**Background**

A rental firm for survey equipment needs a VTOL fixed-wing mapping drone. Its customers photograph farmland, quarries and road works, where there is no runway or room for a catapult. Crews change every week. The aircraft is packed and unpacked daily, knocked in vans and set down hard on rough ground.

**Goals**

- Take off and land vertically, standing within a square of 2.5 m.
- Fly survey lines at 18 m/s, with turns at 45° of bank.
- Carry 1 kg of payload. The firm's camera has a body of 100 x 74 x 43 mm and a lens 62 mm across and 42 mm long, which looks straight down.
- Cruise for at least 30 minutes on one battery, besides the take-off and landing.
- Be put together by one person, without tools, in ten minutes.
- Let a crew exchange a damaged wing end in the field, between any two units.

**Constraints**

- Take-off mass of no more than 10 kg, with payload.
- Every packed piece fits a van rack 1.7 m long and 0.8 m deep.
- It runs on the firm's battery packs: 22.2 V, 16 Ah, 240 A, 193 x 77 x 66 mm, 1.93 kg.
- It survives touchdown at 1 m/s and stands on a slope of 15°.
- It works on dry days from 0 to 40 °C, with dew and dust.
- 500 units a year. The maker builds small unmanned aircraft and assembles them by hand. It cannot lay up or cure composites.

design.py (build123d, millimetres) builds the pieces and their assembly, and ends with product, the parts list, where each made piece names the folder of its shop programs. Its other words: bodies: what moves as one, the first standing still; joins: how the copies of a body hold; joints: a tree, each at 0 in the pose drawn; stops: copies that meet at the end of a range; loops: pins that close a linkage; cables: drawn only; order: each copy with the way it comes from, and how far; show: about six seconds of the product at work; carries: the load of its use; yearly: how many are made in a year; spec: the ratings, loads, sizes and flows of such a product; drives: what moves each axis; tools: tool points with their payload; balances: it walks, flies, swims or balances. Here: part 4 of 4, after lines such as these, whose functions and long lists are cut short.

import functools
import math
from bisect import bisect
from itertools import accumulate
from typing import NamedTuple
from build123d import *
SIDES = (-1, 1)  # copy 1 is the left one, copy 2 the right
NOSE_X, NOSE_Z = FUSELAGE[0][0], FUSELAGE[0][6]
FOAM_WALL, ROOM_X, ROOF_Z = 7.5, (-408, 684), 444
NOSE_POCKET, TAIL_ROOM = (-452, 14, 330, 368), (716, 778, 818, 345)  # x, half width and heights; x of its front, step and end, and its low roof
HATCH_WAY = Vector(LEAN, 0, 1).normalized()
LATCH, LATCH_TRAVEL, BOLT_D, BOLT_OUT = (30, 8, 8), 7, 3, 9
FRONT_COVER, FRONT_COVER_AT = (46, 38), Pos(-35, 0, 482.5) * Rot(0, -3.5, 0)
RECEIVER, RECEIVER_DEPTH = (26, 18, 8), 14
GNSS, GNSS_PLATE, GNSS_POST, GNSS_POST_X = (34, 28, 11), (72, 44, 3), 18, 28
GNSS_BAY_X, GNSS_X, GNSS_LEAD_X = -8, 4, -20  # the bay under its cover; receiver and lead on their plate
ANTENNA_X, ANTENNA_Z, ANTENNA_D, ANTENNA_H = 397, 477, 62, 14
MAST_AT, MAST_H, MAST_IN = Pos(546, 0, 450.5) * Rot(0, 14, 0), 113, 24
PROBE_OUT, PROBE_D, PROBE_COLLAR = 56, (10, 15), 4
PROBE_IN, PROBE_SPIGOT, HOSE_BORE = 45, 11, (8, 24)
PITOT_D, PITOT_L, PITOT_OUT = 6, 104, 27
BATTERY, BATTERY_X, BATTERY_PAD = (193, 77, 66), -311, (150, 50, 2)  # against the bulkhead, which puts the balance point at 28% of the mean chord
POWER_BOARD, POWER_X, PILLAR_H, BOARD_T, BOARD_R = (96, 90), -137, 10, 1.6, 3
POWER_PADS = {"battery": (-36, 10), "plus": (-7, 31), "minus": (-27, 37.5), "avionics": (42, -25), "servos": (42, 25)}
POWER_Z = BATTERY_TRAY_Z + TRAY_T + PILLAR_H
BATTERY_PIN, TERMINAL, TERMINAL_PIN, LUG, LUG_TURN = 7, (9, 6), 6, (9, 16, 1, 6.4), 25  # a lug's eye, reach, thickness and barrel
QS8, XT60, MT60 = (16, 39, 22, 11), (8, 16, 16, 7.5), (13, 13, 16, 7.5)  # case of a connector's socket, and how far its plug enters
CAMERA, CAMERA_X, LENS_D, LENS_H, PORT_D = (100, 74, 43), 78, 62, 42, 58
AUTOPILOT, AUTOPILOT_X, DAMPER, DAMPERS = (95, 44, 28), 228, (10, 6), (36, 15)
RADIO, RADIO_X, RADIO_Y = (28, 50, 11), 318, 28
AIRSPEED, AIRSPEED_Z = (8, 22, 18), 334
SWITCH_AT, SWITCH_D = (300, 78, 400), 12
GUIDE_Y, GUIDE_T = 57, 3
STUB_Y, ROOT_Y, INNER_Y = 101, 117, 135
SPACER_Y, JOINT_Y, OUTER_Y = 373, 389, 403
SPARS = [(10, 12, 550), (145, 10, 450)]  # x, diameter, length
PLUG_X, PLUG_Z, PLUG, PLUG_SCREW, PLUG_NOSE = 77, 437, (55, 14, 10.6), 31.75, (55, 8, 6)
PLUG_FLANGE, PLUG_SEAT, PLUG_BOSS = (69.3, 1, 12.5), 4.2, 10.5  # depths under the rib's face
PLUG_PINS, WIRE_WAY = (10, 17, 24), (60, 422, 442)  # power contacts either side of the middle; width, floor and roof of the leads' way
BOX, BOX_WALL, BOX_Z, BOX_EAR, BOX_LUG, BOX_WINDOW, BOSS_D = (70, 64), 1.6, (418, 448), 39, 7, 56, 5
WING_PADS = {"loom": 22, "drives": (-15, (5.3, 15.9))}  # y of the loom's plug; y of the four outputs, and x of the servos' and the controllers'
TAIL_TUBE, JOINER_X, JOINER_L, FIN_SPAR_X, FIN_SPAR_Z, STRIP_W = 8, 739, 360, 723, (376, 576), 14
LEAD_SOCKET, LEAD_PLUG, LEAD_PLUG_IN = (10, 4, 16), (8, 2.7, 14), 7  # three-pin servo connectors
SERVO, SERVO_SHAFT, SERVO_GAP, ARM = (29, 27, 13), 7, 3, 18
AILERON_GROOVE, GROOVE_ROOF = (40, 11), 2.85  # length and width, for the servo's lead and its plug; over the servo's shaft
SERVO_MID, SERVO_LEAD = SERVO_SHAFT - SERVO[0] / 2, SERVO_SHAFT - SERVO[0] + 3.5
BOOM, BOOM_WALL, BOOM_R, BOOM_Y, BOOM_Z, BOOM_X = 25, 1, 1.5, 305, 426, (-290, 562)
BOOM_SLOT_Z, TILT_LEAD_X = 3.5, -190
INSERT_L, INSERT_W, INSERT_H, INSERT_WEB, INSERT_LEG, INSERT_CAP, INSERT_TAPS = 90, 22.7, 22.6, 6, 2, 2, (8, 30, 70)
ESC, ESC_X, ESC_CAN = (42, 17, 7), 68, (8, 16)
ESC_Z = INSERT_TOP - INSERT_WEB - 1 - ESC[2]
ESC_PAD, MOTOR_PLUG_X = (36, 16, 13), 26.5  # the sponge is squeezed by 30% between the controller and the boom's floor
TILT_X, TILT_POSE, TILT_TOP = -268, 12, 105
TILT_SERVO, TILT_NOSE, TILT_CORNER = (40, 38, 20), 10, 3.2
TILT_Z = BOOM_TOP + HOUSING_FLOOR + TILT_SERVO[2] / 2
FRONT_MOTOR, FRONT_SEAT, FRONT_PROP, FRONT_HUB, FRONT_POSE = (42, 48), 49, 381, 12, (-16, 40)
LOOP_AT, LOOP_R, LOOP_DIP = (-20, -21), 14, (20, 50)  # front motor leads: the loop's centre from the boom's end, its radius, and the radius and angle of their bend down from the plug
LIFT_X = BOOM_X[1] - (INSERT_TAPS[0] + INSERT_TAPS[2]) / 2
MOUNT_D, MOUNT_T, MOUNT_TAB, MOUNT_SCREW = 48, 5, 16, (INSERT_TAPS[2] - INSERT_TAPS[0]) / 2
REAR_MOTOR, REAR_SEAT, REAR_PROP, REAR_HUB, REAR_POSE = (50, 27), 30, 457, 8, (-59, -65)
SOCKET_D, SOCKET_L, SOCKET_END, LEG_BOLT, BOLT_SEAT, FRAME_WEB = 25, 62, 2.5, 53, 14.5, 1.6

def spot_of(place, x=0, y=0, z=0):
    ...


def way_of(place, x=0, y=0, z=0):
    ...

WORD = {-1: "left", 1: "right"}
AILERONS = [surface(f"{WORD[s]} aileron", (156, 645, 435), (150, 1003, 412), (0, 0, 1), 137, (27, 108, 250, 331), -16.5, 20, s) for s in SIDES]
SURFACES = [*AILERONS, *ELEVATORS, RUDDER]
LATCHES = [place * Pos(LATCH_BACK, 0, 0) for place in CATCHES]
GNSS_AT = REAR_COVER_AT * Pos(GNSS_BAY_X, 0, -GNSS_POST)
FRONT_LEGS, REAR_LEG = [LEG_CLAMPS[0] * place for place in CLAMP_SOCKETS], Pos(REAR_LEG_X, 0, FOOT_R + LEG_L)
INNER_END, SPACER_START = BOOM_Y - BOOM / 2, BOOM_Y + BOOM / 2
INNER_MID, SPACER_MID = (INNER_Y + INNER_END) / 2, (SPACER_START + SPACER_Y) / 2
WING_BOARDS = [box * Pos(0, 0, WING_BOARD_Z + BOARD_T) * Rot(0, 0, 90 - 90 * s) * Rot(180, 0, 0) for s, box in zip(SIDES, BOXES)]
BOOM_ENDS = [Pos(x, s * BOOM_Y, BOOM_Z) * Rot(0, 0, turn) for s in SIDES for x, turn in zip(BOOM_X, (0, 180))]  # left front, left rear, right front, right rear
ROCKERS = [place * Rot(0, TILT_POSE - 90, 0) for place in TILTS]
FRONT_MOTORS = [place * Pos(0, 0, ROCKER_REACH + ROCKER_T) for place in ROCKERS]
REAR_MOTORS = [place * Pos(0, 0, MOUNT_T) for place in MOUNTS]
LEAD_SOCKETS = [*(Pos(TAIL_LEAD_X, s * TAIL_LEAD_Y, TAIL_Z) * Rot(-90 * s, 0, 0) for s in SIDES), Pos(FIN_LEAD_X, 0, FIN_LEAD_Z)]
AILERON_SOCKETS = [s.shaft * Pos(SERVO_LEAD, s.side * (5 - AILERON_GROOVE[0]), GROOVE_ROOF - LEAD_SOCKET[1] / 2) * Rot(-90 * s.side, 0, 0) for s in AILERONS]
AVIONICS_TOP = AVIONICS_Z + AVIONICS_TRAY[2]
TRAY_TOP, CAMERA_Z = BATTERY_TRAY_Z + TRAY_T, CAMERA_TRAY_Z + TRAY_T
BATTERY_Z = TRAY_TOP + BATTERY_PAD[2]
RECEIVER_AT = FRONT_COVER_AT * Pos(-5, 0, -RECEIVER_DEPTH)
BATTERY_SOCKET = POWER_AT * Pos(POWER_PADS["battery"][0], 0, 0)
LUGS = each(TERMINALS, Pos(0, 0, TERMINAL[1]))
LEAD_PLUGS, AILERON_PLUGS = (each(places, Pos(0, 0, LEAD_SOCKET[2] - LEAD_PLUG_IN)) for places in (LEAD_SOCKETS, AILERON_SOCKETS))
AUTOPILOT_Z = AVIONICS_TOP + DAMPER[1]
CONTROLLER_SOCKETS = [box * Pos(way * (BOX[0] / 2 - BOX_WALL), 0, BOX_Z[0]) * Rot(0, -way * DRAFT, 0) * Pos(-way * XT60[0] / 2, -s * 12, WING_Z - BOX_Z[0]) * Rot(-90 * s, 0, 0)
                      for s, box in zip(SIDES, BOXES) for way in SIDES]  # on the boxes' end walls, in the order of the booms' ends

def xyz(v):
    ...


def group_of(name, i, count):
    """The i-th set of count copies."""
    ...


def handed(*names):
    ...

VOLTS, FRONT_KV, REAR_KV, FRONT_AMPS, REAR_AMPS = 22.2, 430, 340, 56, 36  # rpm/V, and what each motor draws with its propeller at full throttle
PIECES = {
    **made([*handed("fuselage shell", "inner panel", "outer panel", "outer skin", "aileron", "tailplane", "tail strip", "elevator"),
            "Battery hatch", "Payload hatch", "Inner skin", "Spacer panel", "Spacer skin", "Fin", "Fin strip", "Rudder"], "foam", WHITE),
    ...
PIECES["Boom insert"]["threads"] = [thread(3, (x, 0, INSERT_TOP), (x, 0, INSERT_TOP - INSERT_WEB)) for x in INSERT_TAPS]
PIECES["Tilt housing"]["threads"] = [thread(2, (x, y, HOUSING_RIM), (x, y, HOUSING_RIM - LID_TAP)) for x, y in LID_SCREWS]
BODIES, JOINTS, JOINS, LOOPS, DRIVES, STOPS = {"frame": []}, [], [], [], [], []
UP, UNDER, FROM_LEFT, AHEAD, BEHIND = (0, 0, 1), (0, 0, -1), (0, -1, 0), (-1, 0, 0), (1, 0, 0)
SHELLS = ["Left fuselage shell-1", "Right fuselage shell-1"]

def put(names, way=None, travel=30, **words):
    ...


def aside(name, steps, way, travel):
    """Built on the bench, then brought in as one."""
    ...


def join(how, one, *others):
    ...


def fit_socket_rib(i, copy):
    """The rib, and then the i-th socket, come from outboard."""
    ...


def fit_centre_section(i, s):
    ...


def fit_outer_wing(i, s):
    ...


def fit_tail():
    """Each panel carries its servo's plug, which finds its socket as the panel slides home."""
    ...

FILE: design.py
def fit_fuselage():
    tubes, guides = ["Front cross tube-1", "Rear cross tube-1"], group_of("Cable guide", 1, 2)
    pillars, dampers, posts = group_of("Board pillar", 1, 4), group_of("Damper", 1, 4), group_of("Cover post", 1, 2)
    clamps, terminals = group_of("Leg clamp", 1, 2), group_of("Terminal bush", 1, 4)
    for pair in (SHELLS, clamps):
        join("glue", *pair)
    join("glue", "Tail frame-1", *SHELLS, "Tail joiner-1")
    # The front cover, the receivers, the radio and the airspeed sensor are on mounting tape, and can be peeled off
    for shell in SHELLS:
        join("glue", shell, *tubes, "Battery tray-1", "Camera tray-1", "Avionics tray-1", "Receiver plate-1", *clamps, "Probe holder-1",
             "Tail eye-1", "Latch body-1", "Latch keeper-2", "Survey antenna-1", "Antenna mast-1", "Front cover-1", "Control receiver-1", "Airspeed sensor-1")
    for copy in guides:
        join("glue", copy, *tubes)
    for shell, rib_copy in zip(SHELLS, handed("socket rib-1")):
        join("glue", rib_copy, shell, *tubes)
    join("glue", SHELLS[1], "Safety switch-1")
    join("glue", "Probe holder-1", "Pitot tube-1")
    join("glue", "Battery tray-1", "Battery pad-1")
    join("solder", "Power board-1", "Battery socket-1", *terminals)
    join("glue", "Avionics tray-1", "Telemetry radio-1", "Survey receiver-1", *dampers)
    join("glue", "Autopilot-1", *dampers)
    join("glue", "Receiver plate-1", "Satellite receiver-1")
    tray = [put("Battery tray-1"), put([*pillars, "Battery pad-1"], UP), put(group_of("Pillar screw", 1, 4), UNDER)]
    clamp = [put(clamps[0]), put(clamps[1], BEHIND), put(group_of("Clamp bolt", 1, 4), AHEAD), put(group_of("Clamp nut", 1, 4), BEHIND, 10)]
    avionics = [put("Avionics tray-1"), put([*dampers, "Telemetry radio-1", "Survey receiver-1"], UP), put("Autopilot-1", UP)]
    normal, front_normal = way_of(GNSS_AT, 0, 0, 1), way_of(FRONT_COVER_AT, 0, 0, 1)
    satellite = [put("Receiver plate-1"), put([*posts, "Satellite receiver-1"], normal), put(["Post screw-1", "Post screw-3"], -normal)]
    steps = [put(SHELLS[1]), put(tubes, FROM_LEFT, 130), put(guides, FROM_LEFT, 180),
             *aside("battery tray", tray, FROM_LEFT, 70), *aside("avionics", avionics, FROM_LEFT, 70), *aside("satellite plate", satellite, FROM_LEFT, 40),
             put(["Camera tray-1", "Tail frame-1", "Airspeed sensor-1"], FROM_LEFT, 80), put(SHELLS[0], FROM_LEFT, 130), *aside("leg clamps", clamp, UNDER, 50),
             {"group": "power board", "steps": [put("Power board-1"), put(["Battery socket-1", *terminals], UP)]},  # it goes in and comes out through the battery hatch
             put("@power board", path=[[0, 0, 20], [-50, 0, 0], [0, 0, 150]]), put(group_of("Board screw", 1, 4), UP, 160),
             put(group_of("Cable lug", 1, 4), UP), put(group_of("Terminal screw", 1, 4), UP, 160),
             *aside("probe", [put("Probe holder-1"), put("Pitot tube-1", BEHIND, PITOT_L + PROBE_IN)], AHEAD, PROBE_IN + 10), put("Tail eye-1", BEHIND), put("Tail joiner-1", FROM_LEFT, JOINER_L / 2 + 50),
             *fit_socket_rib(1, "Left socket rib-1"), *fit_socket_rib(3, "Right socket rib-1"), put("Safety switch-1", (0, 1, 0)),
             put(["Latch body-1", "Latch bolt-1"], UP), put("Latch keeper-2", UP), put("Survey antenna-1", UP), put("Antenna mast-1", way_of(MAST_AT, 0, 0, 1)),
             put("Control receiver-1", front_normal), put("Front cover-1", front_normal), put("Rear cover-1", normal), put(["Post screw-2", "Post screw-4"], normal)]
    for kind, i, place in (("Front leg", 1, FRONT_LEGS[0]), ("Front leg", 2, FRONT_LEGS[1]), ("Leg", 1, REAR_LEG)):
        down, side, shoe = way_of(place, 0, 0, -1), way_of(place, 0, 1, 0), f"{'Foot' if kind == 'Leg' else 'Front foot'}-{i}"
        join("press", f"{kind}-{i}", shoe)
        steps += [put(f"{kind}-{i}", down, SOCKET_L + 5), put(shoe, down, 20), put(f"{kind} bolt-{i}", side, 40), put(f"{kind} nut-{i}", -side, 10)]
    return steps


def strap_in(held, travel):
    """The straps are threaded through the tray's slots from the open hatch, and close with hook and loop."""
    straps = group_of(f"{held} strap", 1, 2)
    for copy in straps:
        join("tie", copy, f"{held}-1", f"{held} tray-1")
    return [put(f"{held}-1", UP, travel), put(straps, in_place="threaded")]


def plug_in_and_close():
    join("press", "Battery socket-1", "Battery plug-1")  # held by its sprung contacts
    steps = [put("Battery plug-1", UP, 150)]
    for i, (bay, place) in enumerate(zip(("battery", "payload"), LATCHES), 1):
        hatch, pair, back = f"{bay.capitalize()} hatch-1", [f"Latch body-{i}", f"Latch bolt-{i}"], way_of(place, 1, 0, 0)
        carried, on = (pair, f"{bay} hatch") if bay == "payload" else ([f"Latch keeper-{i}"], "frame")
        join("glue", hatch, carried[0])
        BODIES.update({f"{bay} hatch": [hatch, carried[0]], f"{bay} bolt": pair[1:]})
        slide = {"type": "slide", "at": xyz(place.position)}
        JOINTS.append({"name": f"{bay} hatch", **slide, "on": "frame", "moves": f"{bay} hatch", "axis": xyz(HATCH_WAY), "range": [0, 120], "loose": True, "after": {f"{bay} latch": LATCH_TRAVEL}})
        JOINTS.append({"name": f"{bay} latch", **slide, "on": on, "moves": f"{bay} bolt", "axis": xyz(back), "range": [0, LATCH_TRAVEL], "holds_by": pair})
        STOPS.extend({"joint": f"{bay} latch", "at": at, "between": pair} for at in (0, LATCH_TRAVEL))
        steps += aside(f"{bay} hatch", [put(hatch), put(carried, UP)], HATCH_WAY, 120)
        steps[-1]["aside"] = {pair[1]: xyz(back * LATCH_TRAVEL)}
    return steps


def fit_propellers(i, s):
    side, ahead = WORD[s].capitalize(), way_of(ROCKERS[i - 1], 0, 0, 1)
    return [put(f"{side} front propeller-1", ahead), put(f"Propeller washer-{i}", ahead), put(f"Propeller nut-{i}", ahead),
            put(f"{side} rear propeller-1", UP), put(f"Propeller clamp-{i}", UP), put(group_of("Propeller screw", i, 2), UP)]


# The battery goes in unplugged before the wings, and both centre sections before the outer wings, so that it stands at every step.
# It is plugged in only after the propellers are on
ORDER = fit_fuselage() + strap_in("Battery", 170)
for fit in (fit_centre_section, fit_outer_wing):
    ORDER += fit(1, -1) + fit(2, 1)
ORDER += fit_tail() + strap_in("Camera", 210) + fit_propellers(1, -1) + fit_propellers(2, 1) + plug_in_and_close()

# ---------------------------------------------------------------- wiring

RED, DARK, SIGNAL, CLEAR_HOSE = "red rubber", "black rubber", "orange rubber", "white rubber"


def lead(d, finish, *points, body="frame"):
    """A cable along straight runs, with every corner rounded to a radius of six diameters, or less where its neighbours are too near."""
    points = [Vector(p) for p in points]
    runs = [b - a for a, b in zip(points, points[1:])]
    halves = [0, *(math.tan(math.radians(a.get_angle(b)) / 2) for a, b in zip(runs, runs[1:])), 0]
    room = [run.length / max(a + b, 1e-6) for run, a, b in zip(runs, halves, halves[1:])]
    through = [(points[0], runs[0])]
    for k in range(1, len(points) - 1):
        reach = halves[k] * min(6 * d, room[k - 1], room[k])
        through += [(points[k] - runs[k - 1].normalized() * reach, runs[k - 1]), (points[k] + runs[k].normalized() * reach, runs[k])]
    through.append((points[-1], runs[-1]))
    kept = [stop for stop, after in zip(through, through[1:]) if (stop[0] - after[0]).length > 0.3] + through[-1:]
    return {"d": d, "finish": finish, "through": [[body, xyz(p), xyz(way.normalized())] for p, way in kept]}


def fuselage_cables():
    top, battery_end = POWER_Z + BOARD_T, BATTERY_X + BATTERY[0] / 2
    front, rear, ports = AUTOPILOT_X - AUTOPILOT[0] / 2, AUTOPILOT_X + AUTOPILOT[0] / 2, AUTOPILOT_Z + 8
    radio_z, lane, socket_y, sensor_x = AVIONICS_TOP + 6, GUIDE_Y + 5, ROOT_Y - PLUG[1], NOSE_POCKET[0] + AIRSPEED[0]
    cables = []

    def to_autopilot(y, z, port):
        """Behind a cable guide, past the camera, and into the autopilot's front."""
        return [(-5, y, z), (150, y, z), (160, port, ports), (front, port, ports)]

    for s, colour in zip(SIDES, (RED, DARK)):
        pin, crest = spot_of(BATTERY_SOCKET, 0, s * POWER_PADS["battery"][1], 2 * QS8[2]), BATTERY_Z + BATTERY[2] + 25
        cables.append(lead(6.5, colour, (battery_end - 7, pin.Y, BATTERY_Z + BATTERY[2]), (battery_end - 7, pin.Y, crest), (pin.X, pin.Y, crest), pin))
        pitot_x = NOSE_X - PROBE_OUT - PITOT_OUT + PITOT_L
        cables.append(lead(3, CLEAR_HOSE, (pitot_x, s * 1.6, NOSE_Z), (sensor_x + 18, s * 1.6, NOSE_Z), (sensor_x + 18, s * 4, AIRSPEED_Z + 3), (sensor_x, s * 4, AIRSPEED_Z + 3)))
    for s in SIDES:
        for lug, pole, colour, run, z in zip(LUGS[s > 0::2], (1, -1), (RED, DARK), (52, 58), (397, 403)):
            x, y = PLUG_X + pole * PLUG_PINS[1], s * (lane + 5.5)
            cables.append(lead(5.3, colour, *(spot_of(lug, reach, 0, LUG[3] / 2 - 0.4) for reach in (LUG[1], run)), (-10, y, z), (x, y, z), (x, y, PLUG_Z), (x, s * socket_y, PLUG_Z)))
        cables.append(lead(3.6, SIGNAL, (front, s * 18, ports), (168, s * 18, ports), (156, s * lane, 396), (PLUG_X, s * lane, 396), (PLUG_X, s * lane, PLUG_Z), (PLUG_X, s * socket_y, PLUG_Z)))
        x, y = POWER_PADS["servos" if s > 0 else "avionics"]
        cables.append(lead(3, RED, (POWER_X + x, y, top), (POWER_X + x, y, 375), *to_autopilot(s * lane, 386, s * 12)))
        for y, colour in ((s * 17, SIGNAL), (s * 20, RED)):
            cables.append(lead(2.4, colour, (rear, y, ports), (rear + 8, y, ports), (RADIO_X - 22, y, radio_z), (RADIO_X - RADIO[0] / 2, y, radio_z)))
        end = LEAD_SOCKETS[s > 0].position
        cables.append(lead(2.4, SIGNAL, (rear, s * 10, ports + 3), (360, s * 10, ports + 3), (620, s * 8, 362), (725, s * 8, 362),
                           (end.X, s * 3.5, 362), (end.X, s * 3.5, end.Z), (end.X, s * 11, end.Z), end))
    end = LEAD_SOCKETS[2].position
    cables.append(lead(2.4, SIGNAL, (rear, 5, ports + 3), (360, 5, ports + 3), (620, 13, 357), (720, 13, 357), (end.X, end.Y, 357), end))
    for plug, s in zip((*AILERON_PLUGS, *LEAD_PLUGS), SURFACES):
        cables.append(lead(2.4, SIGNAL, spot_of(plug, 0, 0, LEAD_PLUG[2]), spot_of(s.shaft, SERVO_LEAD, s.side * SERVO_GAP, GROOVE_ROOF / 2)))
    cables.append(lead(2.2, SIGNAL, (rear, 0, ports + 5), (360, 0, ports + 5), *(spot_of(GNSS_AT, x, 0, z) for x, z in ((GNSS_LEAD_X, -42), (GNSS_LEAD_X, 3.5), (GNSS_X - GNSS[0] / 2, 3.5)))))
    cables.append(lead(2.5, DARK, (RADIO_X + RADIO[0] / 2, -RADIO_Y, radio_z), (360, -RADIO_Y, radio_z), (ANTENNA_X, 0, 420), (ANTENNA_X, 0, ANTENNA_Z - 10)))
    cables.append(lead(2.5, DARK, (RADIO_X + RADIO[0] / 2, RADIO_Y, radio_z), (480, RADIO_Y, radio_z), spot_of(MAST_AT, 0, 0, -60), spot_of(MAST_AT, 0, 0, -MAST_IN)))
    cables.append(lead(2, SIGNAL, *(spot_of(RECEIVER_AT, x, 0, z) for x, z in ((RECEIVER[0] / 2, 4), (20.5, 4), (20.5, -50))), *to_autopilot(lane, 391, 7)))
    groove = ROOM_X[0] - 3
    cables.append(lead(2, SIGNAL, (sensor_x, -9, 349), (-436, -9, 349), (-424, -9, NOSE_Z), (groove, -9, NOSE_Z), (groove, -36, NOSE_Z), (groove, -42, NOSE_Z), (-385, -49, NOSE_Z),
                       (-200, -52, NOSE_Z), *to_autopilot(-lane, 391, -7)))
    cables.append(lead(2, DARK, (front, 0, ports), (165, 0, ports), (148, 0, CAMERA_Z + 32), (CAMERA_X + CAMERA[0] / 2, 0, CAMERA_Z + 32)))
    x, y, z = SWITCH_AT
    cables.append(lead(2, SIGNAL, (x, y - 18, z), (x, 30, z), (rear + 16, 14, ports + 5), (rear, 14, ports + 5)))
    return cables


def wing_cables(s):
    board, aileron, ends = WING_BOARDS[s > 0], AILERONS[s > 0], slice(1 + s, 3 + s)
    root_y, slot_z, low, window = s * (ROOT_Y + PLUG[1]), BOOM_Z + BOOM_SLOT_Z, BOOM_Z - 7.5, BOX_WINDOW / 2 - 3.5
    (drives_y, (servo_x, rotor_x)), (inner, middle, outer) = WING_PADS["drives"], PLUG_PINS
    cables = [lead(3.6, SIGNAL, (PLUG_X, root_y, PLUG_Z), spot_of(board, 0, WING_PADS["loom"], BOARD_T + 4))]

    def output(x):
        """From a plug on the board to the wiring box's outer window."""
        plug = spot_of(board, s * x, drives_y, BOARD_T + 4)
        return [plug, (plug.X, s * (INNER_MID + 36), plug.Z)]

    def into_boom(way, x, z, dy):
        """Through the slot in the boom's side, then forward (way -1) or aft under the sleeve."""
        x, y, spar = PLUG_X + way * x, s * (BOOM_Y + dy), SPARS[way > 0][0]
        return [(x, s * (INNER_END - 18), z), (x, s * (INNER_END - 5), z), (x, y, z), (spar - way * 14, y, low), (spar + way * 30, y, low)]

    # each controller has its own pair from the root's plug: the front one on two contacts a pole, the rear one on one
    pairs = ((4.4, (-(middle + outer) / 2, (inner + middle) / 2)), (3.4, (-inner, outer)))
    for way, (d, contacts), end, socket in zip(SIDES, pairs, BOOM_ENDS[ends], CONTROLLER_SOCKETS[ends]):
        can = spot_of(end, ESC_X + ESC[0] / 2 + ESC_CAN[1], 0, ESC_Z + ESC[2] / 2)

        def to_controller(dy):
            return [(can.X - way * run, s * (BOOM_Y + dy), can.Z - 0.7) for run in (60, 0)]

        for colour, x, up, dy in zip((DARK, RED), contacts, (1, -1), (3, -2)):
            back, face = (spot_of(socket, 0, -s * up * 3.6, z) for z in (0, 2 * XT60[2] - XT60[3]))
            dip = [(PLUG_X + x, s * (INNER_Y + 1), PLUG_Z), (PLUG_X + x, s * (INNER_Y + 17), back.Z - 1)] if way * x < 0 else [(PLUG_X + x, s * (INNER_Y + 6), PLUG_Z)]
            cables.append(lead(d, colour, (PLUG_X + x, root_y, PLUG_Z), *dip, (PLUG_X + way * window, s * (INNER_MID - 33), back.Z), (back.X, s * (INNER_MID - 18), back.Z), back))
            cables.append(lead(d, colour, face, (face.X, s * (INNER_MID + 18), face.Z), (PLUG_X + way * window, s * (INNER_MID + 31), face.Z),
                               *into_boom(way, 13, slot_z + up * 2.3, dy), *to_controller(dy)))
        cables.append(lead(2, SIGNAL, *output(way * rotor_x), *into_boom(way, 8.5, slot_z, 6.5), *to_controller(6.5)))
    servo_end, y = TILT_X + TILT_SERVO[0] - TILT_NOSE, s * BOOM_Y
    cables.append(lead(2.4, SIGNAL, *output(-servo_x), *into_boom(-1, 5, slot_z, 9), (TILT_LEAD_X + 90, s * (BOOM_Y + 9), BOOM_Z + 6), (TILT_LEAD_X + 40, y, BOOM_Z + 6),
                       (TILT_LEAD_X, y, BOOM_Z + 6), (TILT_LEAD_X, y, TILT_Z + 4), (servo_end, y, TILT_Z + 4)))
    cables.append(lead(2.4, SIGNAL, *output(servo_x), (PLUG_X, s * (INNER_END - 14), slot_z), (PLUG_X, s * (SPACER_START + 12), slot_z),
                       (PLUG_X, s * (SPACER_Y - 14), PLUG_Z), (PLUG_X, s * (JOINT_Y - PLUG_BOSS), PLUG_Z)))
    socket = AILERON_SOCKETS[s > 0]
    cables.append(lead(2.4, SIGNAL, (PLUG_X, s * (JOINT_Y + PLUG_BOSS), PLUG_Z), (PLUG_X, s * (OUTER_Y + 15), PLUG_Z),
                       spot_of(aileron.shaft, SERVO_LEAD, -s * 66, 7), spot_of(socket, 0, 0, -7), socket.position))
    # three phases to each motor, whose plug lies behind the insert's cross wall and takes their pull; the front ones hang in a loop that is taken up as the motor tilts
    front, rear = BOOM_ENDS[ends]
    start, high = (MOTOR_PLUG_X - MT60[2] + MT60[3], -6, 180), BOOM / 2 + MOUNT_T + 4.9
    bend = (high - start[1]) / 2
    radius, fall = LOOP_DIP
    drop = (start[0] - radius * math.sin(math.radians(fall)), start[1] - radius * (1 - math.cos(math.radians(fall))), 180 + fall)
    loop = [start, drop, *((LOOP_AT[0] - LOOP_R * math.sin(math.radians(a)), LOOP_AT[1] + LOOP_R * math.cos(math.radians(a)), a) for a in range(180 + fall, 45, -45))]
    turn = [start, (-INSERT_CAP, -6, 180), (-INSERT_CAP - bend, high - bend, 90), (-INSERT_CAP, high, 0), (BOOM_X[1] - LIFT_X - REAR_MOTOR[0] / 2 + 1, high, 0)]
    for dy in (-3.2, 0, 3.2):
        for place, stops in ((front, loop), (rear, turn)):
            cables.append(lead(3, DARK, *(spot_of(place, x, dy, ESC_Z + ESC[2] / 2) for x in (ESC_X - ESC[0] / 2, MOTOR_PLUG_X + MT60[2]))))
            through = [["frame", xyz(spot_of(place, x, dy, z)), xyz(way_of(place, math.cos(math.radians(a)), 0, math.sin(math.radians(a))))] for x, z, a in stops]
            if place is front:
                motor = FRONT_MOTORS[s > 0]
                through.append([f"{WORD[s]} rocker", xyz(spot_of(motor, -FRONT_MOTOR[0] / 2, dy, 3.5)), xyz(way_of(motor, 1, 0, 0))])
            cables.append({"d": 3, "finish": DARK, "through": through})
    return cables


ROTOR_WAYS = {"left front rotor": -1, "right front rotor": 1, "left rear rotor": 1, "right rear rotor": -1}
FRONT_THRUST, REAR_THRUST = 50, 52  # N, of each rotor at full power on a fresh battery


def turns(front, rear):
    return {name: way * 360 * (front if "front" in name else rear) for name, way in ROTOR_WAYS.items()}


def tilt(left_angle, right_angle):
    return {"left tilt": left_angle - TILT_POSE, "right tilt": right_angle - TILT_POSE}


def sticks(roll, pitch, yaw):
    return {"left aileron": roll, "right aileron": -roll, "left elevator": pitch, "right elevator": pitch, "rudder": yaw}


product = {
    "name": "Tilt-rotor VTOL mapping drone",
    "yearly": 500,
    "pieces": PIECES,
    "bodies": BODIES,
    "joins": JOINS,
    "joints": JOINTS,
    "stops": STOPS,
    "loops": LOOPS,
    "drives": DRIVES,
    "tools": [{"on": "Camera tray-1", "at": [CAMERA_X, 0, CAMERA_Z], "payload_kg": 1}],
    "balances": True,
    # Rail 22.2 V, 70 A in hover; at full throttle the propellers hold the motors to 56 A in front and 36 A behind, 92 A a wing and 184 A in all:
    #   battery (240 A), 8 AWG pair, QS8 anti-spark plug (the hard isolation), shunt on the power board, 10 AWG pair to each wing socket (3 x 40 A a pole);
    #   from each wing plug a 12 AWG pair to the front controller and a 14 AWG pair to the rear one, each through an XT60; three phases to each motor through an MT60.
    # Three rails of 7.4 V, 5 A, each from its own fused converter. That of each wing board, fed from its wing plug, serves the tilt servo (3.5 A at peak)
    #   and the aileron servo (1 A, through the joint plug and the aileron plug). That of the power board feeds the autopilot's servo rail,
    #   which serves only the elevator and rudder servos (3 x 1 A, through the tail plugs).
    # Rail 5 V, 3 A: fused converter on the power board, with voltage and current sense, to the autopilot; from there to the telemetry radio,
    #   the survey, satellite and control receivers and the airspeed sensor.
    # Autopilot outputs: four controllers, two tilts, five surfaces and the camera's trigger. The safety switch disarms them all.
    # The autopilot caps each rear rotor at 38 N.
    # The motors are sensorless and have no brakes; each servo has its own potentiometer.
    # Each servo lead and signal loom has several cores, and is drawn as one cable
    "cables": fuselage_cables() + wing_cables(-1) + wing_cables(1),
    "order": ORDER,
    "show": [{"move": tilt(90, 90), "seconds": 1},
             {"move": turns(3, 3), "seconds": 1, "steady": True},
             {"move": {**turns(6, 6), **tilt(TILT_TOP, 75)}, "seconds": 1, "steady": True},
             {"move": {**turns(10, 8), **tilt(0, 0)}, "seconds": 1.5, "steady": True},
             {"move": {**turns(13, 8), **sticks(20, -20, 25)}, "seconds": 1, "steady": True},
             {"move": {**turns(16, 8), **sticks(-20, 20, -25)}, "seconds": 1, "steady": True},
             {"move": {**turns(17, 8), **sticks(0, 0, 0), **tilt(TILT_POSE, TILT_POSE)}, "seconds": 0.5}],
    "carries": [{"on": ["Camera tray-1"], "newtons": 10}],
    "spec": {"grams": 8000,
             "size": [1498, 2170, 696], "volts": VOLTS,
             "loads": [*({"on": f"{name}-{i}", "newtons": thrust, "way": xyz(way_of(places[i - 1], 0, 0, 1))}
                         for name, places, thrust in (("Front stator", FRONT_MOTORS, FRONT_THRUST), ("Rear stator", REAR_MOTORS, REAR_THRUST)) for i in (1, 2))]},
}
